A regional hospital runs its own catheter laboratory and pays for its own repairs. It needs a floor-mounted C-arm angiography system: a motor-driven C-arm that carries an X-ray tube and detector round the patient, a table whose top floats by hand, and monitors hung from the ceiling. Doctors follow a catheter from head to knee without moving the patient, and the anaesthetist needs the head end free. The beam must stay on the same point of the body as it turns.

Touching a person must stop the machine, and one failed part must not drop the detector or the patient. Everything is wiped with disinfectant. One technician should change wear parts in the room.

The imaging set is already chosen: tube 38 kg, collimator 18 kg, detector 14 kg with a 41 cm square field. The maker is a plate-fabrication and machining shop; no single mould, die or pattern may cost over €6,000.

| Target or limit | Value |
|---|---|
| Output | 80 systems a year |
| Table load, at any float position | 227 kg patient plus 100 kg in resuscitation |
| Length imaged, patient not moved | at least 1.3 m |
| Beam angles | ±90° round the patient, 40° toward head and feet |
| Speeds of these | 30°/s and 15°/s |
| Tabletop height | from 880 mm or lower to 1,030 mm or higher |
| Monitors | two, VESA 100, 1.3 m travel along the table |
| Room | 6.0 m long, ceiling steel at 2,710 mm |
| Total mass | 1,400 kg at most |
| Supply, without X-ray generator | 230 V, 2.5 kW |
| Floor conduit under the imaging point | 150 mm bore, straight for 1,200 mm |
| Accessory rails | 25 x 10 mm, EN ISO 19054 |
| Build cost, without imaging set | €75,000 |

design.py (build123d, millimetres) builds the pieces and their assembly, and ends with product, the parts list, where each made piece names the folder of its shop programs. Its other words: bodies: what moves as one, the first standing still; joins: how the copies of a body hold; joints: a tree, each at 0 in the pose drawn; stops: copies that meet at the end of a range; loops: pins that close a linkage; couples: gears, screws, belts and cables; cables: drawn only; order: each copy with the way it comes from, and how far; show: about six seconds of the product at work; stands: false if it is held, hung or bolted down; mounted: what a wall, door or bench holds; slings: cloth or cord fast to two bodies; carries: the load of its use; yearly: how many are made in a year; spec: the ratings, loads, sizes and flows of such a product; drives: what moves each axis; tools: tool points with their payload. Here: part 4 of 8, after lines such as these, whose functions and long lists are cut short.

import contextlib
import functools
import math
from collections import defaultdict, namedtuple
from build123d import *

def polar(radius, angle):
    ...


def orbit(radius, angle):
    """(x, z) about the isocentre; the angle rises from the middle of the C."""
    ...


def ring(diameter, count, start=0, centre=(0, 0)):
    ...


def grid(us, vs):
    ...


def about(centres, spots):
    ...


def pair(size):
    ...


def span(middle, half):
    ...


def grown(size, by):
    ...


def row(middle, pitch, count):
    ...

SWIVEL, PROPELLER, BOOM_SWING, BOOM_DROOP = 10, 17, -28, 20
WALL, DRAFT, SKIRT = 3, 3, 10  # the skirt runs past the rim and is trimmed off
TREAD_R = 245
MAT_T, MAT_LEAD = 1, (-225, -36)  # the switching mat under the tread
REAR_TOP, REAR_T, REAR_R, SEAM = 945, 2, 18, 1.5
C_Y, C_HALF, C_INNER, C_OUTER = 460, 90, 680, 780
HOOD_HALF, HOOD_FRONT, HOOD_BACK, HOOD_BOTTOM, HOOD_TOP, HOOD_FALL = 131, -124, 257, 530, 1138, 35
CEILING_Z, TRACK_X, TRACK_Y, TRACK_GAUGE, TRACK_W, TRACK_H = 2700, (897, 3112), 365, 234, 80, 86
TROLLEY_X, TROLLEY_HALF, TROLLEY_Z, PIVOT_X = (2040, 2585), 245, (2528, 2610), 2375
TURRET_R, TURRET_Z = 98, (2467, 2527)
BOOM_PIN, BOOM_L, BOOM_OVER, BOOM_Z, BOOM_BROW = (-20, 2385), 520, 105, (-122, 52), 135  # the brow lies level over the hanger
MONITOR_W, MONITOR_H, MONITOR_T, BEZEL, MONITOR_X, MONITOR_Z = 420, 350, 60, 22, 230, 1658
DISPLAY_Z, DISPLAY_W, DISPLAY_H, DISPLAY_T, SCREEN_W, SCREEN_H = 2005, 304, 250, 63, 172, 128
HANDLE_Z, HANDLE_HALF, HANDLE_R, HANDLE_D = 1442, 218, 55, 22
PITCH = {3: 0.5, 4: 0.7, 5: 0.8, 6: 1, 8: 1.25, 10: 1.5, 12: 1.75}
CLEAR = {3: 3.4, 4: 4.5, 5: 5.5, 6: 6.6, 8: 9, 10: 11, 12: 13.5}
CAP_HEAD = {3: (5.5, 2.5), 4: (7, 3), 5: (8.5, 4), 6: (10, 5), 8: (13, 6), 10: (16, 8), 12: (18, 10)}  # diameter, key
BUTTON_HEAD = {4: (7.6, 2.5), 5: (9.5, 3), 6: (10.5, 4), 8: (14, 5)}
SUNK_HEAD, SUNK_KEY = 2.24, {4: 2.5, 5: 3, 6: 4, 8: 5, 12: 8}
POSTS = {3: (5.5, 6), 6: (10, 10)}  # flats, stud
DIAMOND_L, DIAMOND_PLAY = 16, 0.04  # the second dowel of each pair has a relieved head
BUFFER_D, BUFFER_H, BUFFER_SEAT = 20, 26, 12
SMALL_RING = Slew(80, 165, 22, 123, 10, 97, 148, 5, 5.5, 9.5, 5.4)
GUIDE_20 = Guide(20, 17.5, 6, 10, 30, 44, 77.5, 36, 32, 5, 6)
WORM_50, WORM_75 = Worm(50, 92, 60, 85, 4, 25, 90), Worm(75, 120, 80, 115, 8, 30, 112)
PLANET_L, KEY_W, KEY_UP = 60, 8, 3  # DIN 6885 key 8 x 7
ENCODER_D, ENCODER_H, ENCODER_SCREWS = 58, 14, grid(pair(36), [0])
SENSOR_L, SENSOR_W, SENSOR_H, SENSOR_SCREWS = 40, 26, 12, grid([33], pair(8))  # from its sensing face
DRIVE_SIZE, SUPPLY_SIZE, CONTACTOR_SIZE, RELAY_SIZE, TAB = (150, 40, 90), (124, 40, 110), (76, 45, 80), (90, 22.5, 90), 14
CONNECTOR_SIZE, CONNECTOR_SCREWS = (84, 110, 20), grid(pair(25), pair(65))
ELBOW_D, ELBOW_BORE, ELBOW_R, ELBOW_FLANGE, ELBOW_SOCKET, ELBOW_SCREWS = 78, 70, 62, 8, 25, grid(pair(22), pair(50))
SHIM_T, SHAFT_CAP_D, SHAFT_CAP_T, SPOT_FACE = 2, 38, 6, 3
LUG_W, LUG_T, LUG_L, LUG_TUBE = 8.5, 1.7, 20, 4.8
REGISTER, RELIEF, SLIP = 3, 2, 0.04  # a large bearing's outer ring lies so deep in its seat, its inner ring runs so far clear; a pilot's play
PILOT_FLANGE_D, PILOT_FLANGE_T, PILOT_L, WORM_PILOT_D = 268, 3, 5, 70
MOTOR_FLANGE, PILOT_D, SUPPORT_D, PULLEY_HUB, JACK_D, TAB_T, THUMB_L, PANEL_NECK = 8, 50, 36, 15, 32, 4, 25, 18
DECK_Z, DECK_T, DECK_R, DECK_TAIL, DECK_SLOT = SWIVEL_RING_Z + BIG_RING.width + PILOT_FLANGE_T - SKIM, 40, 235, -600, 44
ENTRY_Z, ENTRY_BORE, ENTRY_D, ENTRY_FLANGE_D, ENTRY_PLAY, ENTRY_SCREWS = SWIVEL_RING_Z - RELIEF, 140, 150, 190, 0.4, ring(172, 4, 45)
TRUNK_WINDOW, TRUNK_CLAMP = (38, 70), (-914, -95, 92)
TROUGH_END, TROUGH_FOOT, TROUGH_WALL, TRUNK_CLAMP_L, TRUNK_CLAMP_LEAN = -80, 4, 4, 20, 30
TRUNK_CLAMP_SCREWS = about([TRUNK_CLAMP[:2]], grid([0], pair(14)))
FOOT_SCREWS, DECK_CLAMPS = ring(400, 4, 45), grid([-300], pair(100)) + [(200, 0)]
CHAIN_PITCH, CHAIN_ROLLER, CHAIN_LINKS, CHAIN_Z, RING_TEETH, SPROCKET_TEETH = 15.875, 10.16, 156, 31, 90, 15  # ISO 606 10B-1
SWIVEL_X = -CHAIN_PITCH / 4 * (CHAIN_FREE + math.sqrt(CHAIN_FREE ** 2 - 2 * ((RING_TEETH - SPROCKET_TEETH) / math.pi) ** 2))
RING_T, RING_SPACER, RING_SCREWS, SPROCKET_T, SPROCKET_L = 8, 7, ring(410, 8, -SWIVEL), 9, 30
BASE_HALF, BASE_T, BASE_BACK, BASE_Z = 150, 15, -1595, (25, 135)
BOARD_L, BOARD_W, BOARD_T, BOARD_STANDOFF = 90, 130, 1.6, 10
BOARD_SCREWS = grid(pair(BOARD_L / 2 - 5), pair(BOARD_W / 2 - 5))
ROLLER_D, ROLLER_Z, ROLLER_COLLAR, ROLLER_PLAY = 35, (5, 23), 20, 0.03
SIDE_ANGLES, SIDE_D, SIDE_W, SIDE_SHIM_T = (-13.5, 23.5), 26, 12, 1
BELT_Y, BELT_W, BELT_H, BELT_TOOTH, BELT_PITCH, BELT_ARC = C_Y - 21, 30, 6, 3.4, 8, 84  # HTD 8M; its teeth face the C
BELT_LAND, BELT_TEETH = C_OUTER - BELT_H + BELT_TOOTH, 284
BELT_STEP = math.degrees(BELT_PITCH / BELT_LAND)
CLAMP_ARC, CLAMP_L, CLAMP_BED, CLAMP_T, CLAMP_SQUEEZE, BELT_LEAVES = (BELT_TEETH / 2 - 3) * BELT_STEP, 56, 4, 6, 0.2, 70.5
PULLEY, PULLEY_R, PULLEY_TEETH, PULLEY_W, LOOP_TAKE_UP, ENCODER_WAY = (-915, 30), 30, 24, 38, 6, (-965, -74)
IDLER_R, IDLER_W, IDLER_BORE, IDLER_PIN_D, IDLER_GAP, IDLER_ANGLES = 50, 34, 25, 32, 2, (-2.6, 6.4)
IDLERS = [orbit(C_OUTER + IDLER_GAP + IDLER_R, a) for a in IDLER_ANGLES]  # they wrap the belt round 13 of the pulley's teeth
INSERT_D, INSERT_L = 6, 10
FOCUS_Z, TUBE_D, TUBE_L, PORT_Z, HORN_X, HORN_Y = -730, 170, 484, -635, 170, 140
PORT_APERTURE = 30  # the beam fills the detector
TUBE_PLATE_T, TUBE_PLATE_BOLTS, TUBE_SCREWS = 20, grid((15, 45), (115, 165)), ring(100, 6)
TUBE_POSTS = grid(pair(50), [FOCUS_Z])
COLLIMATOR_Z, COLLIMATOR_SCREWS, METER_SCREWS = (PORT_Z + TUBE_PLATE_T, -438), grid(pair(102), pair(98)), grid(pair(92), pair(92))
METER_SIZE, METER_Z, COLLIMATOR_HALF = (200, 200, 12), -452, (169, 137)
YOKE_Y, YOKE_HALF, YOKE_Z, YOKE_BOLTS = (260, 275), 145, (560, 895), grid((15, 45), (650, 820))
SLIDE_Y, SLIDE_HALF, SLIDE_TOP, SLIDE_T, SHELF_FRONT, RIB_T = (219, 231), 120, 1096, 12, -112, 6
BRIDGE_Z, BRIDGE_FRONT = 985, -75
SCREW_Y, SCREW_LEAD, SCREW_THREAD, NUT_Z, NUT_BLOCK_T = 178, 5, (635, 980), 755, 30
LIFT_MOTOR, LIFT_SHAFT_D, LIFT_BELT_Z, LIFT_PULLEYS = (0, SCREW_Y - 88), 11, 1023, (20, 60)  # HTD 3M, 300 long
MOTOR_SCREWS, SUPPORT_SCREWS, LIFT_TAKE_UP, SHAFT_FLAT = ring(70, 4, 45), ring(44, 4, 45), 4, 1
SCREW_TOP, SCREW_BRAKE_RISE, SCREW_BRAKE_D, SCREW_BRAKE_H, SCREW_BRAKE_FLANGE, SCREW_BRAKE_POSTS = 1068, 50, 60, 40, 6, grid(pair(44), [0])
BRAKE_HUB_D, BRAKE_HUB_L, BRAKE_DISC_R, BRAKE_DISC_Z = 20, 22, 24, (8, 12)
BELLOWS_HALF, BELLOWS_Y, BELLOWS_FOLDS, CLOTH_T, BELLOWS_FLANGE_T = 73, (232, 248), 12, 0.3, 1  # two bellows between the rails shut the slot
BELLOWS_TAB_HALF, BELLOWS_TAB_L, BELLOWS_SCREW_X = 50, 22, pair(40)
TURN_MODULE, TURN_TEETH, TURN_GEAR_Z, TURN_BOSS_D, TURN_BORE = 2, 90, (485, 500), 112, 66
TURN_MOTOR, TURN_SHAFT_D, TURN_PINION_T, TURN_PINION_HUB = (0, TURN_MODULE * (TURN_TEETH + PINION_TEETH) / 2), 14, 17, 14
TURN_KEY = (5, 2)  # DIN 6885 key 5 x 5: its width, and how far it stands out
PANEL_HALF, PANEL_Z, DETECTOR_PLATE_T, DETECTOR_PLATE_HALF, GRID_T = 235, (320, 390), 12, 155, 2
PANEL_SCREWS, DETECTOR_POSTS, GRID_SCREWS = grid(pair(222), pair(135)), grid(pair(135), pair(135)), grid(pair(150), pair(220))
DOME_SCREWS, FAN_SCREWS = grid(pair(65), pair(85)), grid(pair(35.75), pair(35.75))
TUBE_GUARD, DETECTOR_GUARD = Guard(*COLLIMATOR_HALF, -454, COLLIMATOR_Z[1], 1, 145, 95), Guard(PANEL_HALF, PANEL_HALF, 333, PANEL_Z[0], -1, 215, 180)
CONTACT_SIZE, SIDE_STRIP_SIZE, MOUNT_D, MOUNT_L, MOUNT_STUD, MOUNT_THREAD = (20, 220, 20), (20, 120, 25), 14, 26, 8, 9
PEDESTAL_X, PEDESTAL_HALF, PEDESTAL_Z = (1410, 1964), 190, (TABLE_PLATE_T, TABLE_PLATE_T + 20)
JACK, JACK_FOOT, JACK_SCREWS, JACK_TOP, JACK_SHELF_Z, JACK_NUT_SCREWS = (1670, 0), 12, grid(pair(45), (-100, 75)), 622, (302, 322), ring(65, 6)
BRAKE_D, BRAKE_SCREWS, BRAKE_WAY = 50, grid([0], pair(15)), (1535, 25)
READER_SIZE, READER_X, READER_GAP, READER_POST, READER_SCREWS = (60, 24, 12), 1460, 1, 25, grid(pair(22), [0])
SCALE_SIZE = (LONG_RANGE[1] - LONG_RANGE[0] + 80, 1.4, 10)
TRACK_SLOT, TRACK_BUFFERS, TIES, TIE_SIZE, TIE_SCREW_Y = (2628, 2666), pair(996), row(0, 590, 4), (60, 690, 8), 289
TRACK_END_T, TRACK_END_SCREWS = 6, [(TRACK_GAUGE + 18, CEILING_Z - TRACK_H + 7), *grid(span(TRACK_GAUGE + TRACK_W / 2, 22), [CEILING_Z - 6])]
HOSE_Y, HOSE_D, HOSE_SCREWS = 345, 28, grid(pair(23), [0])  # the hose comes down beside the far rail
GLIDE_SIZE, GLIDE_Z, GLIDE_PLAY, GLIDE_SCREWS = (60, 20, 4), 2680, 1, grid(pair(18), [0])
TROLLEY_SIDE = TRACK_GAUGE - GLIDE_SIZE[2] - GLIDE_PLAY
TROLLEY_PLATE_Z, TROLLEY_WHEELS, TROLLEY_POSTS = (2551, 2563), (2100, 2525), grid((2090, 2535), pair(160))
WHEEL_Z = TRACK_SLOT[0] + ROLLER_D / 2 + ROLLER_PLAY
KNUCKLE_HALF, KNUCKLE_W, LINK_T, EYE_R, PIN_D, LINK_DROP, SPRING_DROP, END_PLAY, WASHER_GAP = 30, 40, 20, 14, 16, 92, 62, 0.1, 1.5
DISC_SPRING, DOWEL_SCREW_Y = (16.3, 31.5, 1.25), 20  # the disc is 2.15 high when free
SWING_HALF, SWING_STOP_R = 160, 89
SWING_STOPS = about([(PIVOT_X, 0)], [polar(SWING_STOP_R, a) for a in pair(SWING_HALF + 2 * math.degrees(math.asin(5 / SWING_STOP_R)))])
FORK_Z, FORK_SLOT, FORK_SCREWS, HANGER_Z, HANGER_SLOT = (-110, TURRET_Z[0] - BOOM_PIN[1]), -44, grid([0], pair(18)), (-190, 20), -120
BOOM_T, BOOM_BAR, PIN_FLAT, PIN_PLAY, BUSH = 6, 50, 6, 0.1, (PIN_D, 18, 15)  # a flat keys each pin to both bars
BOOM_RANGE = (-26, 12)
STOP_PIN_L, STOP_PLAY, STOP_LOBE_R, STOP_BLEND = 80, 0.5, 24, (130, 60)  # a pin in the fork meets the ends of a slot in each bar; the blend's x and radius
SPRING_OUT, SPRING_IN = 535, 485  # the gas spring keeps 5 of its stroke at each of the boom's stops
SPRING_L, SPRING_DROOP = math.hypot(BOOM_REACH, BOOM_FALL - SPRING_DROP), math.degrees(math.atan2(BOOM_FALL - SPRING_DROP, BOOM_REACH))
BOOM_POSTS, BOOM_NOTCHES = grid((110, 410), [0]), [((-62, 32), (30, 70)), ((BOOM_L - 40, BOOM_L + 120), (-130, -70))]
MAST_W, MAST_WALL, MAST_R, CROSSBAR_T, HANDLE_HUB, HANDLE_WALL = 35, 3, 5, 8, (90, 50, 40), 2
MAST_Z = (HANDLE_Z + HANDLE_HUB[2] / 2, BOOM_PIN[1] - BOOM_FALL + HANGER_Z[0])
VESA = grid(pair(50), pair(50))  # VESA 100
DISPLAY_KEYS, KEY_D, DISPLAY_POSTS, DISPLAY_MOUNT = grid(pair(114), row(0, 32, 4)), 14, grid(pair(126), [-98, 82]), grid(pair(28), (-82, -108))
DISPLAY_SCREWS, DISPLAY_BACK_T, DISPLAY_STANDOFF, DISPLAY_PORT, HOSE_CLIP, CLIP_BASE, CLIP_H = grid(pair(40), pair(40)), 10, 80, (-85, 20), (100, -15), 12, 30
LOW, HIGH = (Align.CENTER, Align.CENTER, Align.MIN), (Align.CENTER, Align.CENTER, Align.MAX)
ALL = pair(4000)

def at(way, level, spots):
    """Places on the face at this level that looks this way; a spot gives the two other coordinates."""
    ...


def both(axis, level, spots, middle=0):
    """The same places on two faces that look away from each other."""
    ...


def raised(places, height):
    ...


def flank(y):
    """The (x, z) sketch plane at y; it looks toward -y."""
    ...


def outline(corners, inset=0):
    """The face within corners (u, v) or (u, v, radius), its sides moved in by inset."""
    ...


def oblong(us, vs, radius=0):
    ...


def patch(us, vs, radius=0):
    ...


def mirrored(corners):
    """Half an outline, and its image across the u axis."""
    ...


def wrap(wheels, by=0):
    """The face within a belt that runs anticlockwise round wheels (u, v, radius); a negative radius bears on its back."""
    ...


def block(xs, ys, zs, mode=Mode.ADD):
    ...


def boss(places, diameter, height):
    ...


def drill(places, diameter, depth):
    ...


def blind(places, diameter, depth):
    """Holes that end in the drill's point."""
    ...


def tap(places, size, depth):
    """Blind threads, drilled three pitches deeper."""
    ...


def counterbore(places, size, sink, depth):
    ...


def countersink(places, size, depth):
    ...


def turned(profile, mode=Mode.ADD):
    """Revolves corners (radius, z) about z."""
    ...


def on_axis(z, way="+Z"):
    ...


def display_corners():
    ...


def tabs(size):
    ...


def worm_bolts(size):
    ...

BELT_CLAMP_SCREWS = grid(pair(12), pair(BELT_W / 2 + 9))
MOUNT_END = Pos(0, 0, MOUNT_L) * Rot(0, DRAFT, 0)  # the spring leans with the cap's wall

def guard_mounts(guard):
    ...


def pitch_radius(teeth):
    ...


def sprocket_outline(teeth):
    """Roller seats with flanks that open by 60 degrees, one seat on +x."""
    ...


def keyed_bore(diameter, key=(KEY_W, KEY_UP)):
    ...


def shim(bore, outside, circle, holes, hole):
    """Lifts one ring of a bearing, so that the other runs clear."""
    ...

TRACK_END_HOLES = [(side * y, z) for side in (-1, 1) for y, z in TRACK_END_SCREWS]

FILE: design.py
def make_track_end():
    """Shuts both rails, as a second stop behind the buffers."""
    with BuildPart() as plate:
        extrude(Plane.YZ * patch(pair(TRACK_GAUGE + TRACK_W), (CEILING_Z - TRACK_H - 4, CEILING_Z + 4), 3), amount=TRACK_END_T)
        drill(at("-X", 0, TRACK_END_HOLES), CLEAR[6], TRACK_END_T)
    return plate.part


def make_ceiling_tie():
    with BuildPart() as tie:
        with Locations((0, HOSE_Y + 30 - TIE_SIZE[1] / 2)):
            Box(*TIE_SIZE, align=LOW)
        countersink(at("+Z", TIE_SIZE[2], grid([0], pair(TIE_SCREW_Y))), 8, TIE_SIZE[2])
        drill(at("-Z", 0, grid([0], pair(170))), CLEAR[12], TIE_SIZE[2])  # for the ceiling's bolts
        drill(at("-Z", 0, [(0, HOSE_Y)]), HOSE_D + 1, TIE_SIZE[2])
        drill(at("-Z", 0, about([(0, HOSE_Y)], HOSE_SCREWS)), 5, TIE_SIZE[2])
    return tie.part


def make_trolley_plate():
    with BuildPart() as plate:
        extrude(Plane.XY.offset(TROLLEY_PLATE_Z[0]) * patch(grown(TROLLEY_X, -22), pair(TROLLEY_SIDE)), amount=SLIDE_T)
        drill(at("+Z", TROLLEY_PLATE_Z[1], [(PIVOT_X, 0)]), TURN_BORE, SLIDE_T)
        drill(at("+Z", TROLLEY_PLATE_Z[1], ring(SMALL_RING.inner, SMALL_RING.holes, 0, (PIVOT_X, 0))), CLEAR[5], SLIDE_T)
        drill(at("+Z", TROLLEY_PLATE_Z[1], TROLLEY_POSTS), 6, SLIDE_T)
        drill(at("+Z", TROLLEY_PLATE_Z[1], SWING_STOPS), 10, SLIDE_T)
    return plate.part


def make_trolley_side():
    with BuildPart() as plate:
        block(grown(TROLLEY_X, -26), pair(BASE_T / 2), (TROLLEY_PLATE_Z[1], CEILING_Z - 8))
        drill(at("+Y", BASE_T / 2, grid(TROLLEY_WHEELS, [WHEEL_Z])), ROLLER_COLLAR, BASE_T)
        drill(at("+Y", BASE_T / 2, about(grid(TROLLEY_WHEELS, [GLIDE_Z]), GLIDE_SCREWS)), 4, BASE_T)
    return plate.part


def make_glide():
    with BuildPart() as glide:
        extrude(patch(pair(GLIDE_SIZE[0] / 2), pair(GLIDE_SIZE[1] / 2), 3), amount=GLIDE_SIZE[2])
        countersink(at("+Z", GLIDE_SIZE[2], GLIDE_SCREWS), 4, GLIDE_SIZE[2])
    return glide.part


def make_turret_shim():
    return shim(SMALL_RING.bore, TURN_BOSS_D, SMALL_RING.inner, SMALL_RING.holes, CLEAR[5])


def make_turret():
    (low, high), relief = TURRET_Z, SMALL_RING.pitch / 2 + 4.5
    with BuildPart() as turret:
        turned([(0, low), (TURRET_R - 8, low), (TURRET_R, low + 8), (TURRET_R, high - 1), (TURRET_R - 1, high), (relief, high), (relief, high - SHIM_T), (0, high - SHIM_T)])
        tap(at("+Z", high, ring(SMALL_RING.outer, SMALL_RING.holes)), 5, 12)
        counterbore(at("+Z", high, about([(BOOM_PIN[0], 0)], FORK_SCREWS)), 10, 30, high - low)
        blind(at("+Z", high, [(SWING_STOP_R, 0)]), 10, 15)
    return turret.part


FORK_SET_SCREWS, HANGER_SET_SCREWS = at("-X", -KNUCKLE_W / 2, grid([DOWEL_SCREW_Y], (-SPRING_DROP, -LINK_DROP))), at("+X", KNUCKLE_W / 2, [(DOWEL_SCREW_Y, -LINK_DROP)])


def knuckle(zs, slot, pins):
    """A bar with a slot for link and spring, and cross bores."""
    block(pair(KNUCKLE_W / 2), pair(KNUCKLE_HALF), zs)
    half = LINK_T / 2 + END_PLAY
    extrude(Plane.YZ * patch(pair(half), grown(slot, half), half), amount=KNUCKLE_W, both=True, mode=Mode.SUBTRACT)
    drill(at("+Y", KNUCKLE_HALF, grid([0], pins)), PIN_D, 2 * KNUCKLE_HALF)
    drill(on_axis(KNUCKLE_HALF, "+Y"), BUSH[1], 2 * KNUCKLE_HALF)


def make_fork():
    with BuildPart() as fork:
        knuckle(FORK_Z, (FORK_Z[0] - 10, FORK_SLOT), (-SPRING_DROP, -LINK_DROP))
        tap(at("+Z", FORK_Z[1], FORK_SCREWS), 10, 22)
        drill(FORK_SET_SCREWS, 6, KNUCKLE_W / 2)
    return fork.part


def make_hanger():
    with BuildPart() as hanger:
        knuckle(HANGER_Z, (HANGER_SLOT, HANGER_Z[1] + 10), [-LINK_DROP])
        drill(HANGER_SET_SCREWS, 6, KNUCKLE_W / 2)
    return hanger.part


def make_boom_bar():
    """The ends of the curved slot in its lobe are the stops of the boom's lift."""
    up, down = grown([BOOM_DROOP + end - 90 for end in BOOM_RANGE], -math.degrees(STOP_PLAY / SPRING_DROP))
    eye, (blend_x, blend_r) = BOOM_BAR / 2, STOP_BLEND
    lobe = [(*polar(SPRING_DROP, angle), STOP_LOBE_R) for angle in (up, down)]
    with BuildPart() as bar:
        with BuildSketch(Plane.XZ):
            add(wrap([(0, 0, eye), *lobe, (blend_x, -eye - blend_r, -blend_r), (BOOM_L, 0, eye)]))
            with BuildLine(mode=Mode.PRIVATE):
                pin_way = CenterArc((0, 0), SPRING_DROP, up, down - up)
            SlotArc(pin_way, PIN_D + 2 * STOP_PLAY, mode=Mode.SUBTRACT)
        extrude(amount=BOOM_T / 2, both=True)
        with BuildSketch(Plane.XZ):
            with Locations((0, 0), (BOOM_L, 0)):
                Circle(PIN_D / 2 + PIN_PLAY)
            add(patch(ALL, (-PIN_D, -PIN_FLAT - PIN_PLAY)), mode=Mode.SUBTRACT)
        extrude(amount=BOOM_T, both=True, mode=Mode.SUBTRACT)
        drill(at("+Y", BOOM_T / 2, BOOM_POSTS), 6, BOOM_T)
    return bar.part


PIN_HALF = KNUCKLE_HALF + WASHER_GAP + BOOM_T


def make_boom_pin():
    """Runs through both bars and turns with them; its screws only keep the bars on."""
    with BuildPart() as pin:
        Cylinder(PIN_D / 2 - 0.025, 2 * PIN_HALF)
        chamfer(pin.edges().filter_by(GeomType.CIRCLE), 0.5)
        for end in pair(PIN_HALF):
            block(pair(PIN_D), (PIN_FLAT, PIN_D), span(end, BOOM_T), Mode.SUBTRACT)
        tap(both("Z", PIN_HALF, [(0, 0)]), 8, 17)
    return pin.part


def make_boom_link():
    with BuildPart() as link:
        with BuildSketch(Plane.XZ):
            add(patch((0, BOOM_L), pair(LINK_T / 2)))
            with Locations((0, 0), (BOOM_L, 0)):
                Circle(EYE_R)
        extrude(amount=LINK_T / 2, both=True)
        drill(at("+Y", LINK_T / 2, grid((0, BOOM_L), [0])), PIN_D + 0.03, LINK_T)
    return link.part


def make_mast():
    section = oblong(pair(MAST_W / 2), pair(MAST_W / 2), MAST_R)
    with BuildPart() as mast:
        with BuildSketch(Plane.XY.offset(MAST_Z[0])):
            add(outline(section))
            add(outline(section, MAST_WALL), mode=Mode.SUBTRACT)
        extrude(amount=MAST_Z[1] - MAST_Z[0])
    return mast.part


def make_crossbar():
    half = [(-MONITOR_X - 65, 65, 8), (-MONITOR_X + 65, 65, 8), (-MONITOR_X + 100, 32, 20), (MONITOR_X - 100, 32, 20), (MONITOR_X - 65, 65, 8), (MONITOR_X + 65, 65, 8)]
    with BuildPart() as bar:
        extrude(Plane.XZ * outline(mirrored(half)), amount=CROSSBAR_T)
        drill(at("+Y", 0, about(grid(pair(MONITOR_X), [0]), VESA)), CLEAR[4], CROSSBAR_T)
    return bar.part


def make_display_arm():
    with BuildPart() as plate:
        extrude(Plane.XZ * patch(pair(42), (-122, -68), 6), amount=CROSSBAR_T)
        drill(at("+Y", 0, DISPLAY_MOUNT), CLEAR[6], CROSSBAR_T)
    return plate.part


def make_display_back():
    with BuildPart() as plate:
        extrude(outline(display_corners()), amount=-DISPLAY_BACK_T)
        drill(at("+Z", 0, DISPLAY_POSTS + DISPLAY_MOUNT), 6, DISPLAY_BACK_T)
        drill(at("+Z", 0, DISPLAY_SCREWS), CLEAR[4], DISPLAY_BACK_T)
        drill(at("+Z", 0, [DISPLAY_PORT]), 60, DISPLAY_BACK_T)
    return plate.part


def make_handle_hub():
    with BuildPart() as hub:
        extrude(Plane.YZ * patch(pair(HANDLE_HUB[1] / 2), pair(HANDLE_HUB[2] / 2), 3), amount=HANDLE_HUB[0] / 2, both=True)
    return hub.part


def make_handle():
    start, turn = HANDLE_HUB[0] / 2, HANDLE_HALF - HANDLE_R
    with BuildPart() as handle:
        with BuildLine() as loop:
            Line((start, 0), (turn, 0))
            ThreePointArc((turn, 0), (HANDLE_HALF, -HANDLE_R), (turn, -2 * HANDLE_R))
            Line((turn, -2 * HANDLE_R), (-turn, -2 * HANDLE_R))
            ThreePointArc((-turn, -2 * HANDLE_R), (-HANDLE_HALF, -HANDLE_R), (-turn, 0))
            Line((-turn, 0), (-start, 0))
        with BuildSketch(Plane.YZ.offset(start)):
            Circle(HANDLE_D / 2)
            Circle(HANDLE_D / 2 - HANDLE_WALL, mode=Mode.SUBTRACT)
        sweep(path=loop.line)
    return handle.part


# ======== Standard parts

def hexagon(flats, z0, z1, mode=Mode.ADD):
    extrude(Plane.XY.offset(z0) * outline(ring(flats / math.cos(math.pi / 6), 6)), amount=z1 - z0, mode=mode)


def shank(size, length):
    tip = min(0.12 * size, 0.6)
    return [(0, -length), (size / 2 - tip, -length), (size / 2, tip - length)]


def make_cap_screw(size, length):  # ISO 4762
    head, key = CAP_HEAD[size]
    with BuildPart() as screw:
        turned(shank(size, length) + [(size / 2, 0), (head / 2, 0), (head / 2, 0.9 * size), (0.45 * head, size), (0, size)])
        hexagon(key, 0.45 * size, size, Mode.SUBTRACT)
    return screw.part


def make_button_screw(size, length):  # ISO 7380
    (head, key), high = BUTTON_HEAD[size], 0.55 * size
    with BuildPart() as screw:
        turned(shank(size, length) + [(size / 2, 0), (head / 2, 0), (head / 2, 0.15 * high), (0.33 * head, high, 0.8 * high), (0, high)])
        hexagon(key, 0.3 * high, high, Mode.SUBTRACT)
    return screw.part


def make_sunk_screw(size, length):  # ISO 10642
    head = SUNK_HEAD * size / 2
    with BuildPart() as screw:
        turned(shank(size, length) + [(size / 2, size / 2 - head), (head, 0), (0, 0)])
        hexagon(SUNK_KEY[size], -0.4 * size, 0, Mode.SUBTRACT)
    return screw.part


def make_hexagon_screw(size, length, flats, height):  # ISO 4017
    with BuildPart() as screw:
        turned(shank(size, length) + [(size / 2, 0), (0, 0)])
        hexagon(flats, 0, height)
    return screw.part


def make_set_screw(size, length):  # ISO 4026
    with BuildPart() as screw:
        turned(shank(size, length) + [(size / 2, 0), (0, 0)])
        hexagon(size / 2, -0.4 * size, 0, Mode.SUBTRACT)
    return screw.part


def make_rod(size, length):
    with BuildPart() as rod:
        turned(shank(size, length) + [(size / 2, 0), (0, 0)])
    return rod.part


def make_wood_screw(size, length):
    with BuildPart() as screw:
        turned([(0, -length), (0.25, -length), (size / 2, 1.2 * size - length), (size / 2, -size / 2), (size, 0), (0, 0)])
    return screw.part


def make_thumb_screw():
    with BuildPart() as screw:
        turned(shank(6, THUMB_L) + [(3, 0), (6, 0), (6, 10), (12, 10, 1), (12, 15, 1), (0, 15)])
    return screw.part


def make_dowel(diameter, length):  # ISO 2338
    with BuildPart() as pin:
        Cylinder(diameter / 2, length, align=LOW)
        chamfer(pin.edges().filter_by(GeomType.CIRCLE), 0.6)
    return pin.part


def make_diamond_pin(diameter, length):
    """A dowel whose head bears on two lands, toward +y and -y."""
    head, land, waist = (diameter - DIAMOND_PLAY) / 2, diameter / 4, 0.4 * diameter
    edge = math.sqrt(head ** 2 - (land / 2) ** 2)
    with BuildPart() as pin:
        Cylinder(head, length, align=LOW)
        chamfer(pin.edges().filter_by(GeomType.CIRCLE), 0.6)
        flats = [(waist, 0), (land / 2, edge), (land / 2, diameter), (-land / 2, diameter), (-land / 2, edge)]
        extrude(outline(flats + [(-x, -y) for x, y in flats]), amount=length, dir=(0, 0, 1), mode=Mode.INTERSECT)
        add(make_dowel(diameter, length - DIAMOND_L))
    return pin.part


def make_nut(size, flats, height):
    with BuildPart() as nut:
        hexagon(flats, 0, height)
        Hole(size / 2)
    return nut.part


def make_post(size, length):  # male-female hexagon standoff
    flats, stud = POSTS[size]
    with BuildPart() as post:
        Cylinder(0.59 * flats, length, align=LOW)
        chamfer(post.edges().filter_by(GeomType.CIRCLE), 0.08 * flats)
        with BuildSketch():
            RegularPolygon(flats / 2, 6, major_radius=False, rotation=30)
        extrude(amount=length, mode=Mode.INTERSECT)
        neck, relief = size / 2 - 0.65 * PITCH[size], -1.5 * PITCH[size]
        turned(shank(size, stud) + [(size / 2, relief), (neck, relief), (neck, 0), (0, 0)])
        drill(on_axis(length), size, 2 * size)
    return post.part


def make_sleeve(bore, outside, length):
    with BuildPart() as sleeve:
        Cylinder(outside / 2, length, align=LOW)
        Hole(bore / 2)
    return sleeve.part


def make_disc_spring():  # DIN 2093 B 31.5, as the boom's screws press it
    bore, outside, thickness = DISC_SPRING
    with BuildPart() as disc:
        turned([(outside / 2, 0), (outside / 2, thickness), (bore / 2, WASHER_GAP), (bore / 2, WASHER_GAP - thickness)])
    return disc.part


def make_buffer(diameter, screw, height=BUFFER_H):
    with BuildPart() as buffer:
        Cylinder(diameter / 2, height, align=LOW)
        counterbore(on_axis(height), screw, height - BUFFER_SEAT, height)
    return buffer.part


def make_bellows(start, end, holes):
    """Pleated cloth between two flanges: one is bent to lie on the yoke, one lies on the slide's edge."""
    (valley, crest), step = BELLOWS_Y, (end - start) / (2 * BELLOWS_FOLDS)
    up, across = math.copysign(1, step), CLOTH_T * math.hypot(crest - valley, step) / abs(step)
    creases = [((valley, crest - across)[k % 2], start + k * step) for k in range(2 * BELLOWS_FOLDS + 1)]
    near, far, tab = (sorted((z, z + up * rise)) for z, rise in ((start, -BELLOWS_FLANGE_T), (end, BELLOWS_FLANGE_T), (start, -BELLOWS_TAB_L)))
    with BuildPart() as bellows:
        extrude(Plane.YZ * outline(creases + [(y + across, z) for y, z in creases[::-1]]), amount=BELLOWS_HALF, both=True)
        block(pair(BELLOWS_HALF), (SLIDE_Y[0], crest), far)
        block(pair(BELLOWS_HALF), BELLOWS_Y, near)
        block(pair(BELLOWS_TAB_HALF), (crest, YOKE_Y[0]), near)
        block(pair(BELLOWS_TAB_HALF), (YOKE_Y[0] - BELLOWS_FLANGE_T, YOKE_Y[0]), tab)
        drill(raised(holes, BELLOWS_FLANGE_T), CLEAR[4], BELLOWS_FLANGE_T)
    return bellows.part


# ======== Bearings and guides

def make_outer_ring(size):
    track, vee, middle = size.pitch / 2 + 0.25, 0.28 * size.width, size.width / 2
    with BuildPart() as outer:
        turned([(track, 0), (size.outside / 2, 0, 1), (size.outside / 2, size.width, 1), (track, size.width), (track, middle + vee), (track + vee, middle), (track, middle - vee)])
        drill(at("+Z", size.width, ring(size.outer, size.holes)), size.hole, size.width)
        drill(at("+Z", size.width, ring(size.outer, size.holes)), size.head, size.sink)
    return outer.part


def make_inner_ring(size):  # its rollers are drawn in one with it
    track, vee, middle = size.pitch / 2 - 0.25, 0.28 * size.width + 0.45, size.width / 2
    with BuildPart() as inner:
        turned([(size.bore / 2, 0, 1), (track, 0), (track, middle - vee), (track + vee, middle), (track, middle + vee), (track, size.width), (size.bore / 2, size.width, 1)])
        drill(at("+Z", size.width, ring(size.inner, size.holes)), size.screw, size.width)
    return inner.part


def make_roller_stud():  # the collar is the eccentric that sets the preload
    (low, high), race = ROLLER_Z, 11
    with BuildPart() as stud:
        turned(shank(16, 32) + [(8, -14), (ROLLER_COLLAR / 2, -14), (ROLLER_COLLAR / 2, 0), (13.5, 0), (13.5, low), (race, low), (race, high), (13.5, high), (13.5, high + 1), (0, high + 1)])
        hexagon(8, high - 4, high + 1, Mode.SUBTRACT)
    return stud.part


def make_roller(bore, outside, zs):
    with BuildPart() as roller:
        turned(oblong((bore / 2 + 0.02, outside / 2), grown(zs, -0.05), 0.5))
    return roller.part


def make_side_stud():
    with BuildPart() as stud:
        turned(shank(10, 20) + [(5, 0), (9, 0), (9, 1), (7, 1), (7, SIDE_W + 1), (9, SIDE_W + 1), (9, SIDE_W + 2), (0, SIDE_W + 2)])
        hexagon(5, SIDE_W - 2, SIDE_W + 2, Mode.SUBTRACT)
    return stud.part


def make_idler_hub():
    half, collar = IDLER_W / 2, IDLER_PIN_D / 2 + 2
    with BuildPart() as hub:
        turned(mirrored([(IDLER_BORE / 2, half + 1), (collar, half + 1), (collar, half), (IDLER_PIN_D / 2, half)]))
    return hub.part


def rail_bar(size, length, play, mode=Mode.ADD):
    wide, waist, high = size.rail_w / 2 + play, 0.365 * size.rail_w + play, size.rail_h
    half = [(wide, -play), (wide, 0.45 * high), (waist, 0.58 * high), (waist, 0.68 * high), (wide, 0.8 * high), (wide, high + play)]
    extrude(Plane.YZ * outline(half + [(-y, z) for y, z in half[::-1]]), amount=length / 2, both=True, mode=mode)


def make_rail(size, length, holes):  # tapped from below
    with BuildPart() as rail:
        rail_bar(size, length, 0)
        drill(at("-Z", 0, grid(holes, [0])), size.rail_screw, size.rail_deep)
    return rail.part


def carriage_holes(size):
    return at("+Z", size.height, grid(pair(size.along / 2), pair(size.across / 2)))


def make_carriage(size):
    with BuildPart() as carriage:
        block(pair(0.33 * size.length), pair(size.width / 2), (0.15 * size.height, size.height))
        block(pair(size.length / 2), pair(size.width / 2 - 0.6), (0.15 * size.height, size.height - 1))  # end caps
        rail_bar(size, size.length, 0.04, Mode.SUBTRACT)
        drill(carriage_holes(size), size.screw, size.deep)
    return carriage.part


# ======== Drives

def worm_body(size, planet=0):
    """Wheel housing about z, worm housing and motor bell along x."""
    worm = at("+X", 0, [(-size.centres, size.width / 2)])
    Cylinder(size.radius, size.width, align=LOW)
    extrude(Plane.XY.offset(10) * patch(pair(size.radius + 2), (-1.6 * size.centres, 0), 10), amount=size.width - 20)
    for z in row(size.width / 2, size.width / 7, 5):  # cooling ribs
        block(pair(size.radius - 12), (-1.6 * size.centres - 3, -size.centres), span(z, 2))
    boss(worm, 1.1 * size.centres, size.reach)
    if planet:
        boss(raised(worm, size.reach), 60, planet)


def worm_holes(size):
    return both("Z", size.width / 2, worm_bolts(size), size.width / 2)


def make_worm_gearbox(size, planet=0, pilot=0):
    with BuildPart() as case:
        worm_body(size, planet)
        if pilot:
            rim = (pilot - SLIP) / 2
            turned([(rim - 10, 0), (rim, 0), (rim, 1 - PILOT_L), (rim - 1, -PILOT_L), (rim - 10, -PILOT_L)])
        drill(on_axis(size.width), size.shaft + 0.05, size.width)
        drill(worm_holes(size), 8, 16)
        drill(at("+Z", size.width, ENCODER_SCREWS), 4, 10)
    return case.part


def make_output_shaft(size, hub, tail=0):
    """hub: from where to where below the case the driven wheel sits."""
    with BuildPart() as shaft:
        radius, end = size.shaft / 2 - 0.02, 0.5 - hub[1]
        turned([(0, end), (radius - 1, end), (radius, end + 1), (radius, -hub[0]), (radius + 4, -hub[0]), (radius + 4, -0.1), (radius, -0.1), (radius, size.width + tail - 0.5), (0, size.width + tail - 0.5)])
        block((0, size.shaft / 2 + KEY_UP), pair(KEY_W / 2 - 0.01), (end + 2, -hub[0] - 2))  # its key
        drill(on_axis(end, "-Z"), 8, 22)
    return shaft.part


def servo_body(size, start=0):
    """Stator, brake and encoder, with a socket for one hybrid cable on +x."""
    half, cut = size.square / 2, 0.29 * size.square
    octagon = mirrored([(-half, half - cut), (cut - half, half), (half - cut, half), (half, half - cut)])
    extrude(Plane.XY.offset(start) * patch(pair(half), pair(half), 3), amount=MOTOR_FLANGE)
    extrude(Plane.XY.offset(start) * outline(octagon), amount=0.58 * size.length)
    extrude(Plane.XY.offset(start + 0.59 * size.length) * outline(octagon), amount=0.23 * size.length)
    boss(on_axis(start), 0.9 * size.square, size.length)
    boss([servo_socket(size, start) * Pos(0, 0, -12)], 16, 12)


def servo_socket(size, start=0):
    return at("+X", size.square / 2 + 10, [(0, start + 0.7 * size.length)])[0]


def make_servo(size):
    with BuildPart() as motor:
        servo_body(size)
    return motor.part


def make_flange_servo(size, shaft, planet=0):
    with BuildPart() as motor:
        servo_body(size, planet)
        if planet:
            extrude(patch(pair(30), pair(30), 3), amount=MOTOR_FLANGE)
            Cylinder(26, planet, align=LOW)
        Cylinder(PILOT_D / 2, 3, align=HIGH)
        drill(on_axis(-3, "-Z"), shaft + 0.05, 45)
        drill(at("-Z", 0, MOTOR_SCREWS), CLEAR[5], MOTOR_FLANGE)
    return motor.part


def motor_shaft(diameter, length):
    turned(shank(diameter - 0.01, length) + [(diameter / 2 - 0.005, 41.9), (0, 41.9)])


def make_lift_motor_shaft():
    length = LIFT_BELT_Z + PULLEY_HUB - BRIDGE_Z
    with BuildPart() as shaft:
        motor_shaft(LIFT_SHAFT_D, length)
        block((LIFT_SHAFT_D / 2 - SHAFT_FLAT, 20), pair(20), (-length, 10 - length), Mode.SUBTRACT)  # flat for the set screw
    return shaft.part


def make_turn_motor_shaft():
    length = HOOD_BOTTOM + SLIDE_T - TURN_GEAR_Z[0] + 1
    with BuildPart() as shaft:
        motor_shaft(TURN_SHAFT_D, length)
        block((0, TURN_SHAFT_D / 2 + TURN_KEY[1]), pair(TURN_KEY[0] / 2 - 0.01), (3 - length, 28 - length))  # its key
    return shaft.part


def make_drive_sprocket():
    with BuildPart() as sprocket:
        extrude(sprocket_outline(SPROCKET_TEETH), amount=SPROCKET_T)
        Cylinder(28, SPROCKET_L, align=LOW)
        keyed_bore(WORM_50.shaft)
    return sprocket.part


def make_chain():  # the link plates are drawn as two bands
    wheels = [(0, 0, pitch_radius(RING_TEETH)), (SWIVEL_X, 0, pitch_radius(SPROCKET_TEETH))]
    leave = 90 + math.degrees(math.asin((wheels[0][2] - wheels[1][2]) / -SWIVEL_X))
    first, last = leave / 360 * RING_TEETH, CHAIN_LINKS / 2 - (180 - leave) / 360 * SPROCKET_TEETH  # the straight run, in pitches
    start, end = Vector(polar(wheels[0][2], leave)), Vector(SWIVEL_X, 0) + Vector(polar(wheels[1][2], leave))
    rollers = []
    for k in range(CHAIN_LINKS // 2 + 1):
        if k < first:
            rollers.append(polar(wheels[0][2], k * 360 / RING_TEETH))
        elif k < last:
            rollers.append(tuple(start + (end - start) * ((k - first) / (last - first)))[:2])
        else:
            rollers += about([(SWIVEL_X, 0)], [polar(wheels[1][2], leave + (k - last) * 360 / SPROCKET_TEETH)])
    with BuildPart() as chain:
        for side in (-1, 1):
            extrude(Plane.XY.offset(side * 4.8) * (wrap(wheels, 7) - wrap(wheels, -7)), amount=3.5, dir=(0, 0, side))
        with Locations(*rollers, *[(x, -y) for x, y in rollers[1:-1]]):
            Cylinder(CHAIN_ROLLER / 2, 9.6)
    return chain.part


def toothed(radius, teeth, groove, zs):
    """A timing pulley's rim between its flanges."""
    boss(on_axis(zs[0]), 2 * radius, zs[1] - zs[0])
    drill(at("+Z", zs[1], ring(2 * radius - groove / 4, teeth)), groove, zs[1] - zs[0])
    boss(on_axis(zs[0], "-Z") + on_axis(zs[1]), 2 * radius + 5, 1)


def make_orbit_pulley():
    with BuildPart() as pulley:
        toothed(PULLEY_R, PULLEY_TEETH, 5, (3, PULLEY_W - 3))
        Cylinder(22, PULLEY_W, align=LOW)
        keyed_bore(WORM_50.shaft)
    return pulley.part


def on_belt(radius, angle):
    """A point of the orbit belt, whose ends leave the groove on a tangent and rise on to their clamps."""
    rise = C_OUTER / math.cos(math.radians(max(abs(angle) - BELT_LEAVES, 0))) - C_OUTER
    return orbit(radius + min(rise, BELT_H + CLAMP_BED), angle)


def make_orbit_belt():
    """One open belt runs from clamp to clamp: along the C, under an idler, round the pulley, under the other idler and on along the C."""
    tip, land = C_OUTER - BELT_H, BELT_LAND
    teeth = [on_belt(r, mid + part * BELT_STEP) for mid in row(0, BELT_STEP, BELT_TEETH) for r, part in ((land, -0.32), (tip, -0.16), (tip, 0.16), (land, 0.32))]
    end = [on_belt(C_OUTER, BELT_LEAVES + (BELT_ARC - BELT_LEAVES) * k / 10) for k in range(11)] + [on_belt(land, BELT_ARC)]
    with BuildPart() as belt:
        with BuildSketch(flank(BELT_Y)):
            with BuildLine():
                Polyline(*[(x, -z) for x, z in end], *teeth, *end[::-1])
                ThreePointArc(end[0], orbit(C_OUTER, 0), orbit(C_OUTER, -BELT_LEAVES))
            make_face()
        extrude(amount=BELT_W / 2, both=True)
    return belt.part


def make_orbit_bight():  # the same belt's bight stays with the carriage, so it is drawn apart from the length on the C, and its teeth as a band
    back = BELT_H - BELT_TOOTH
    wheels = [(*PULLEY, PULLEY_R), (*IDLERS[0], -IDLER_R - back), (0, 0, BELT_LAND), (*IDLERS[1], -IDLER_R - back)]
    with BuildPart() as belt:
        with BuildSketch(flank(BELT_Y)):
            add(wrap(wheels, back) - wrap(wheels, -BELT_TOOTH))
            add(outline([(0, 0), *[orbit(2 * C_OUTER, a) for a in grown(IDLER_ANGLES, 2)]]), mode=Mode.INTERSECT)
            Circle(C_OUTER, mode=Mode.SUBTRACT)
            with Locations(PULLEY):
                Circle(PULLEY_R, mode=Mode.SUBTRACT)
        extrude(amount=BELT_W / 2, both=True)
    return belt.part


def clamp_plate(thickness):
    extrude(patch(pair(CLAMP_L / 2), pair(BELT_W / 2 + 18), 4), amount=thickness)
    drill(at("+Z", thickness, BELT_CLAMP_SCREWS), CLEAR[6], thickness)


def make_belt_clamp():
    with BuildPart() as clamp:
        clamp_plate(CLAMP_BED)
        for x in row(0, BELT_PITCH, 7):  # ribs between the belt's teeth
            block(span(x, 1.3), pair(BELT_W / 2), (CLAMP_BED, CLAMP_BED + BELT_TOOTH))
    return clamp.part


def make_belt_plate():
    with BuildPart() as plate:
        clamp_plate(CLAMP_T)
    return plate.part


def lift_pulley_radius(teeth):
    return 3 * teeth / (2 * math.pi) - 0.38


def make_lift_pulley(teeth, bore):
    with BuildPart() as pulley:
        toothed(lift_pulley_radius(teeth), teeth, 1.8, pair(5.5))
        boss(on_axis(5.5), bore + 10, PULLEY_HUB - 5.5)
        Hole(bore / 2)
        drill(at("-X", 0, [(0, PULLEY_HUB - 4)]), 4, 20)
    return pulley.part

def make_lift_belt():  # its teeth are not drawn
    wheels = [(*LIFT_MOTOR, lift_pulley_radius(LIFT_PULLEYS[0])), (0, SCREW_Y, lift_pulley_radius(LIFT_PULLEYS[1]))]
    with BuildPart() as belt:
        extrude(Plane.XY.offset(LIFT_BELT_Z) * (wrap(wheels, 1.3) - wrap(wheels)), amount=4.5, both=True)
    return belt.part


SUPPORT_TOP = BRIDGE_Z + SLIDE_T + 10


def make_ball_screw():
    (low, high), journal, top = SCREW_THREAD, LIFT_BELT_Z - 6.5, SCREW_TOP
    with BuildPart() as screw:
        turned([(0, low), (7, low), (8, low + 1), (8, high), (6, high), (6, journal), (5, journal), (5, top), (0, top)])
        block((5 - SHAFT_FLAT, 20), pair(20), (LIFT_BELT_Z + PULLEY_HUB - 10, top), Mode.SUBTRACT)  # flat for the set screw and the brake's hub
    return screw.part


def make_ball_nut():  # the safety nut sits on its end
    with BuildPart() as nut:
        Cylinder(24, 10, align=HIGH)
        Box(48, 40, 10, align=HIGH, mode=Mode.INTERSECT)
        drill(at("+Z", 0, [polar(19, a) for a in (0, 45, 135, 180, 225, 315)]), CLEAR[5], 10)
        turned([(0, 0), (14, 0), (14, 40), (12, 40), (12, 43), (14, 43), (14, 65), (0, 65)])
        Hole(8.05)
    return nut.part


def make_screw_support():
    with BuildPart() as housing:
        extrude(Plane.XY.offset(SUPPORT_TOP) * patch(pair(22), pair(22), 6), amount=-10)
        boss(on_axis(SCREW_THREAD[1] + 0.5), SUPPORT_D, 20)
        drill(on_axis(SUPPORT_TOP), 19.05, 30)
        counterbore(at("+Z", SUPPORT_TOP, SUPPORT_SCREWS), 4, 4, 10)
    return housing.part


def make_screw_brake():
    """Holds the ball screw itself, so that the detector stays up without belt, pulleys or motor."""
    with BuildPart() as case:
        extrude(patch(pair(53), pair(14), 8), amount=SCREW_BRAKE_FLANGE)
        Cylinder(SCREW_BRAKE_D / 2, SCREW_BRAKE_H, align=LOW)
        drill(on_axis(0, "-Z"), BRAKE_HUB_D + 0.1, BRAKE_HUB_L + 0.5)
        drill(on_axis(BRAKE_DISC_Z[1] + 0.1), 2 * BRAKE_DISC_R + 2, BRAKE_DISC_Z[1] - BRAKE_DISC_Z[0] + 0.1)
        drill(at("-Z", 0, SCREW_BRAKE_POSTS), CLEAR[6], SCREW_BRAKE_FLANGE)
    return case.part


def make_brake_hub():
    with BuildPart() as hub:
        Cylinder(BRAKE_HUB_D / 2, BRAKE_HUB_L, align=LOW)
        turned(oblong((0, BRAKE_DISC_R), BRAKE_DISC_Z))
        Hole(5)
        block((5 - SHAFT_FLAT, 6), pair(4), (0, BRAKE_HUB_L))
    return hub.part


def make_jack():
    with BuildPart() as jack:
        worm_body(WORM_50)
        extrude(patch(pair(60), (-112, 87), 8), amount=-JACK_FOOT)
        drill(at("+Z", 0, JACK_SCREWS), CLEAR[10], JACK_FOOT)
        drill(on_axis(WORM_50.width), JACK_D + 0.05, WORM_50.width)
    return jack.part


def make_jack_screw():
    with BuildPart() as screw:
        Cylinder(JACK_D / 2, JACK_TOP - PEDESTAL_Z[1] - JACK_FOOT, align=LOW)
        chamfer(screw.edges().filter_by(GeomType.CIRCLE), 1.5)
    return screw.part


def make_jack_nut():  # the safety nut hangs under it
    with BuildPart() as nut:
        turned([(JACK_D / 2 + 0.05, 0), (40, 0), (40, -16), (25, -16), (25, -52), (20, -52), (20, -55), (25, -55), (25, -80), (JACK_D / 2 + 0.05, -80)])
        drill(at("+Z", 0, JACK_NUT_SCREWS), 8, 16)
    return nut.part


def make_float_brake():
    with BuildPart() as magnet:
        Cylinder(BRAKE_D / 2, GUIDE_20.height, align=LOW)
        turned(oblong((11, 20), span(GUIDE_20.height, 0.5)), Mode.SUBTRACT)  # the coil's potting
        drill(at("-Z", 0, BRAKE_SCREWS), 5, 8)
    return magnet.part


def spring_eye(x):
    boss(at("+Y", -LINK_T / 2, [(x, 0)]), 2 * EYE_R, LINK_T)
    drill(at("+Y", LINK_T / 2, [(x, 0)]), PIN_D + 0.05, LINK_T)


PISTON, SPRING_MOUTH = (290, 302), 210


def make_spring_rod():
    with BuildPart() as rod:
        boss(on_axis(0, "+X"), 14, PISTON[0])
        boss(on_axis(PISTON[0], "+X"), 22, PISTON[1] - PISTON[0])
        spring_eye(0)
    return rod.part


def make_spring_tube():
    with BuildPart() as tube:
        boss(on_axis(SPRING_MOUTH, "+X"), 28, SPRING_L - SPRING_MOUTH - 40)
        boss(on_axis(SPRING_L, "-X"), 14, 45)
        drill(on_axis(SPRING_MOUTH, "-X"), 14.05, PISTON[0] - SPRING_MOUTH)
        drill(on_axis(PISTON[0] + SPRING_L - SPRING_OUT, "-X"), 22.05, PISTON[1] - PISTON[0] + SPRING_OUT - SPRING_IN)
        spring_eye(SPRING_L)
    return tube.part


# ======== Imaging chain

def make_x_ray_tube():
    with BuildPart() as tube:
        with Locations((0, 0, FOCUS_Z)):
            Cylinder(TUBE_D / 2, TUBE_L, rotation=(0, 90, 0))
        fillet(tube.edges().filter_by(GeomType.CIRCLE), 14)
        boss(on_axis(PORT_Z, "-Z"), 124, 60)  # port ring
        boss(at("-Y", HORN_Y, grid(pair(HORN_X), [FOCUS_Z])), 72, 80)  # high-voltage sockets
        boss(at("+Y", HORN_Y, grid(pair(HORN_X), [FOCUS_Z])), 50, 36)  # their angle plugs
        with Locations((0, 0, PORT_Z)):
            Cone(16, 32, 30, align=HIGH, mode=Mode.SUBTRACT)
            Box(PORT_APERTURE, PORT_APERTURE, 36, align=HIGH, mode=Mode.SUBTRACT)
        drill(at("+Z", PORT_Z, TUBE_SCREWS), 8, 16)
        drill(both("X", TUBE_L / 2, TUBE_POSTS), 6, 12)
    return tube.part


def make_collimator():
    low, high = COLLIMATOR_Z
    with BuildPart() as case:
        extrude(Plane.XY.offset(low) * patch(pair(114), pair(108), 10), amount=100)
        extrude(Plane.XY.offset(high) * patch(*map(pair, COLLIMATOR_HALF), 16), amount=low + 100 - high)
        block(pair(METER_SIZE[0] / 2 + 2), pair(METER_SIZE[1] / 2 + 2), (METER_Z, high), Mode.SUBTRACT)
        extrude(Plane.XY.offset(low) * patch(pair(26), pair(26)), amount=high - low, taper=-12, mode=Mode.SUBTRACT)  # the beam, leaves open
        drill(at("-Z", low, COLLIMATOR_SCREWS), 6, 14)
        drill(at("+Z", METER_Z, METER_SCREWS), 4, 10)
        drill(guard_mounts(TUBE_GUARD), 4, 10)
    return case.part


def make_dose_meter():
    with BuildPart() as chamber:
        Box(*METER_SIZE, align=LOW)
        block(pair(75), pair(75), span(METER_SIZE[2], 2), Mode.SUBTRACT)
        drill(at("-Z", 0, METER_SCREWS), CLEAR[4], METER_SIZE[2])
    return chamber.part


def make_contact_strip(size):
    with BuildPart() as strip:
        Box(*size, align=LOW)
    return strip.part


def make_cap_mount():  # the coil is drawn as a tube, in one with its ends
    radius = MOUNT_D / 2
    with BuildPart() as mount:
        turned(shank(4, MOUNT_STUD) + [(2, 0), (radius, 0), (radius, MOUNT_L - 2), (radius - 1.2, MOUNT_L - 2), (radius - 1.2, 3), (0, 3)])
        boss(raised([MOUNT_END], -3), MOUNT_D + 1, 3)
        boss(raised([MOUNT_END], -MOUNT_THREAD), 8, MOUNT_THREAD)
        drill([MOUNT_END], 4, MOUNT_THREAD)
    return mount.part


def make_tread_mat():
    with BuildPart() as mat:
        Cylinder(TREAD_R - 1, MAT_T, align=LOW)
        drill(at("-Z", 0, FOOT_SCREWS), CLEAR[5], MAT_T)
    return mat.part


def make_flat_detector():
    with BuildPart() as panel:
        extrude(Plane.XY.offset(PANEL_Z[0]) * patch(pair(PANEL_HALF), pair(PANEL_HALF), 10), amount=PANEL_Z[1] - PANEL_Z[0])
        boss(on_axis(PANEL_Z[1]), 36, 14)  # its socket
        counterbore(at("-Z", PANEL_Z[0], PANEL_SCREWS), 6, 50, 70)
        drill(at("-Z", PANEL_Z[0], GRID_SCREWS), 4, 10)
        drill(guard_mounts(DETECTOR_GUARD), 4, 10)
    return panel.part


def make_scatter_grid():
    with BuildPart() as plate:
        Box(400, 460, GRID_T, align=HIGH)
        drill(at("+Z", 0, GRID_SCREWS), CLEAR[4], GRID_T)
    return plate.part


def make_monitor():
    with BuildPart() as case:
        extrude(patch(pair(170), pair(125), 20), amount=25)
        extrude(Plane.XY.offset(25) * patch(pair(MONITOR_W / 2), pair(MONITOR_H / 2), 6), amount=MONITOR_T - 25)
        block(pair(MONITOR_W / 2 - BEZEL), pair(MONITOR_H / 2 - BEZEL), span(MONITOR_T, 5), Mode.SUBTRACT)
        drill(at("-Z", 0, VESA), 4, 10)
    return case.part


def make_monitor_screen():
    with BuildPart() as screen:
        block(pair(MONITOR_W / 2 - BEZEL - SEAM), pair(MONITOR_H / 2 - BEZEL - SEAM), (MONITOR_T - 5, MONITOR_T - 3))
    return screen.part


def make_data_display():
    with BuildPart() as module:
        Box(246, 142, DISPLAY_T - WALL - 0.5, align=LOW)
        boss(at("+Z", 0, DISPLAY_KEYS), KEY_D, DISPLAY_T + 2)
        drill(at("-Z", 0, DISPLAY_SCREWS), 4, 12)
    return module.part


# ======== Electrics

def make_module(size):
    """A drive, supply or contactor: a ribbed case on two tabs, with a terminal strip at each end."""
    length, width, height = size
    with BuildPart() as case:
        Box(*size, align=LOW)
        Box(length + 2 * TAB, width, TAB_T, align=LOW)
        drill(at("-Z", 0, tabs(size)), CLEAR[4], TAB_T)
        block(pair(length / 2 + 2), pair(width / 2 - 4), (20, height - 8))
        for y in row(0, 8, min(4, int(width / 9))):
            block(pair(length / 2 - 12), span(y, 1.5), span(height, 2), Mode.SUBTRACT)
    return case.part


def make_input_board():
    with BuildPart() as board:
        Box(BOARD_L, BOARD_W, BOARD_T, align=LOW)
        drill(at("-Z", 0, BOARD_SCREWS), 3.2, BOARD_T)
    return board.part


def make_earth_lug():
    end = LUG_L - LUG_W / 2
    with BuildPart() as lug:
        extrude(patch((-LUG_W / 2, end - 5), pair(LUG_W / 2), 4), amount=LUG_T)
        Hole(2.65)
        mouth = at("+X", end, [(0, LUG_TUBE / 2 + 0.05)])
        boss(raised(mouth, -7), LUG_TUBE, 7)
        drill(mouth, 3.1, 4.5)
    return lug.part


def make_threaded_insert():
    with BuildPart() as bush:
        Cylinder(INSERT_D / 2, INSERT_L, align=HIGH)
        Hole(2.5)
    return bush.part


def make_base_connector():
    with BuildPart() as housing:
        extrude(patch(pair(CONNECTOR_SIZE[0] / 2), pair(CONNECTOR_SIZE[1] / 2), 6), amount=CONNECTOR_SIZE[2])
        extrude(patch(pair(34), pair(73), 6), amount=TAB_T)
        drill(at("-Z", 0, CONNECTOR_SCREWS), CLEAR[5], TAB_T)
    return housing.part


def make_cable_entry():
    """It grips nothing, so the trunk turns in it. No line is parted in the pivot: all plug in at the cabinets."""
    bore, neck, rim, top = ENTRY_BORE / 2, ENTRY_D / 2, ENTRY_FLANGE_D / 2, ENTRY_Z + TAB_T
    with BuildPart() as bushing:
        turned([(bore, 1, 3), (neck, 1), (neck, ENTRY_Z), (rim, ENTRY_Z), (rim, top), (bore, top, 3)])
        drill(at("+Z", top, ENTRY_SCREWS), CLEAR[5], TAB_T)
    return bushing.part


def make_cable_clamp():
    (x, y, z), (high, wide) = TRUNK_CLAMP, TRUNK_WINDOW
    with BuildPart() as clamp:
        with BuildSketch(Plane.YZ.offset(x)):
            add(patch(span(y, 22), (DECK_Z, z)))
            with Locations((y, z)):
                RectangleRounded(wide + 8, high + 10, 8)
                RectangleRounded(wide, high, 4, mode=Mode.SUBTRACT)
        extrude(amount=TRUNK_CLAMP_L / 2, both=True)
        drill(at("-Z", DECK_Z, TRUNK_CLAMP_SCREWS), 6, 12)
    return clamp.part


def make_limit_sensor():
    with BuildPart() as sensor:
        extrude(patch((0, SENSOR_L), pair(SENSOR_W / 2), 2), amount=SENSOR_H)
        drill(at("-Z", 0, SENSOR_SCREWS), CLEAR[3], SENSOR_H)
    return sensor.part


def make_output_encoder():
    with BuildPart() as encoder:
        Cylinder(ENCODER_D / 2, ENCODER_H, align=LOW)
        extrude(patch(pair(43), pair(10), 6), amount=TAB_T)
        drill(at("-Z", 0, ENCODER_SCREWS), CLEAR[4], TAB_T)
    return encoder.part


def make_float_encoder():
    with BuildPart() as reader:
        Box(*READER_SIZE, align=LOW)
        drill(at("-Z", 0, READER_SCREWS), CLEAR[3], READER_SIZE[2])
    return reader.part


def make_float_scale():
    with BuildPart() as tape:
        Box(*SCALE_SIZE)
    return tape.part


def make_fan():  # the rotor is drawn in one with the frame
    with BuildPart() as fan:
        extrude(patch(pair(40), pair(40), 4), amount=25)
        turned(oblong((17, 38), (0, 25)), Mode.SUBTRACT)
        with Locations((0, 0, 12.5)):
            with PolarLocations(27.5, 7):
                Box(22.5, 16, 1.2, rotation=(50, 0, 0))
        drill(at("-Z", 0, FAN_SCREWS), 4, 25)
    return fan.part


def elbow_pipe():
    bend = ELBOW_FLANGE + ELBOW_R
    with BuildLine(Plane.XZ) as centre:
        FilletPolyline((0, 0), (0, bend), (ELBOW_R + ELBOW_SOCKET, bend), radius=ELBOW_R)
    with BuildSketch() as wall:
        Circle(ELBOW_D / 2)
        Circle(ELBOW_BORE / 2, mode=Mode.SUBTRACT)
    sweep(wall.sketch, path=centre.line)


def elbow_flange(bore):
    extrude(patch(pair(42), pair(59), 22), amount=ELBOW_FLANGE - 1)
    drill(on_axis(0, "-Z"), bore, ELBOW_FLANGE)
    drill(at("-Z", 0, ELBOW_SCREWS), CLEAR[5], ELBOW_FLANGE)


def make_hose_elbow():
    with BuildPart() as elbow:
        elbow_flange(ELBOW_BORE + 2)
        elbow_pipe()
    return elbow.part


def make_elbow_socket():
    with BuildPart() as flange:
        Cylinder(ELBOW_D / 2 + 8, ELBOW_FLANGE - 1, align=LOW)
        elbow_flange(ELBOW_D + 0.4)
        drill(on_axis(0, "-Z"), ELBOW_D + 6.4, 3.7)
    return flange.part


def make_swivel_elbow():
    """Turns after the hose, which so keeps 110 of slack at the orbit's end."""
    with BuildPart() as elbow:
        elbow_pipe()
        turned(oblong((ELBOW_BORE / 2 + 1, ELBOW_D / 2 + 3), (0, 3.5)))
        drill(on_axis(0, "-Z"), 2 * ELBOW_D, 0.3)
    return elbow.part


def make_hose_fitting():
    with BuildPart() as fitting:
        extrude(patch(pair(30), pair(19), 10), amount=TAB_T)
        Cylinder(HOSE_D / 2 + 3, 30, align=LOW)
        Hole(HOSE_D / 2 + 0.5)
        drill(at("-Z", 0, HOSE_SCREWS), CLEAR[5], TAB_T)
    return fitting.part


def make_hose_clip():
    with BuildPart() as clip:
        Box(30, 24, CLIP_BASE, align=LOW)
        with Locations((0, 0, CLIP_H)):
            Cylinder(HOSE_D / 2 + 6, 14, rotation=(0, 90, 0))
            Cylinder(HOSE_D / 2 + 3, 30, rotation=(0, 90, 0), mode=Mode.SUBTRACT)
        drill(on_axis(0, "-Z"), 6, CLIP_BASE - 1)
    return clip.part
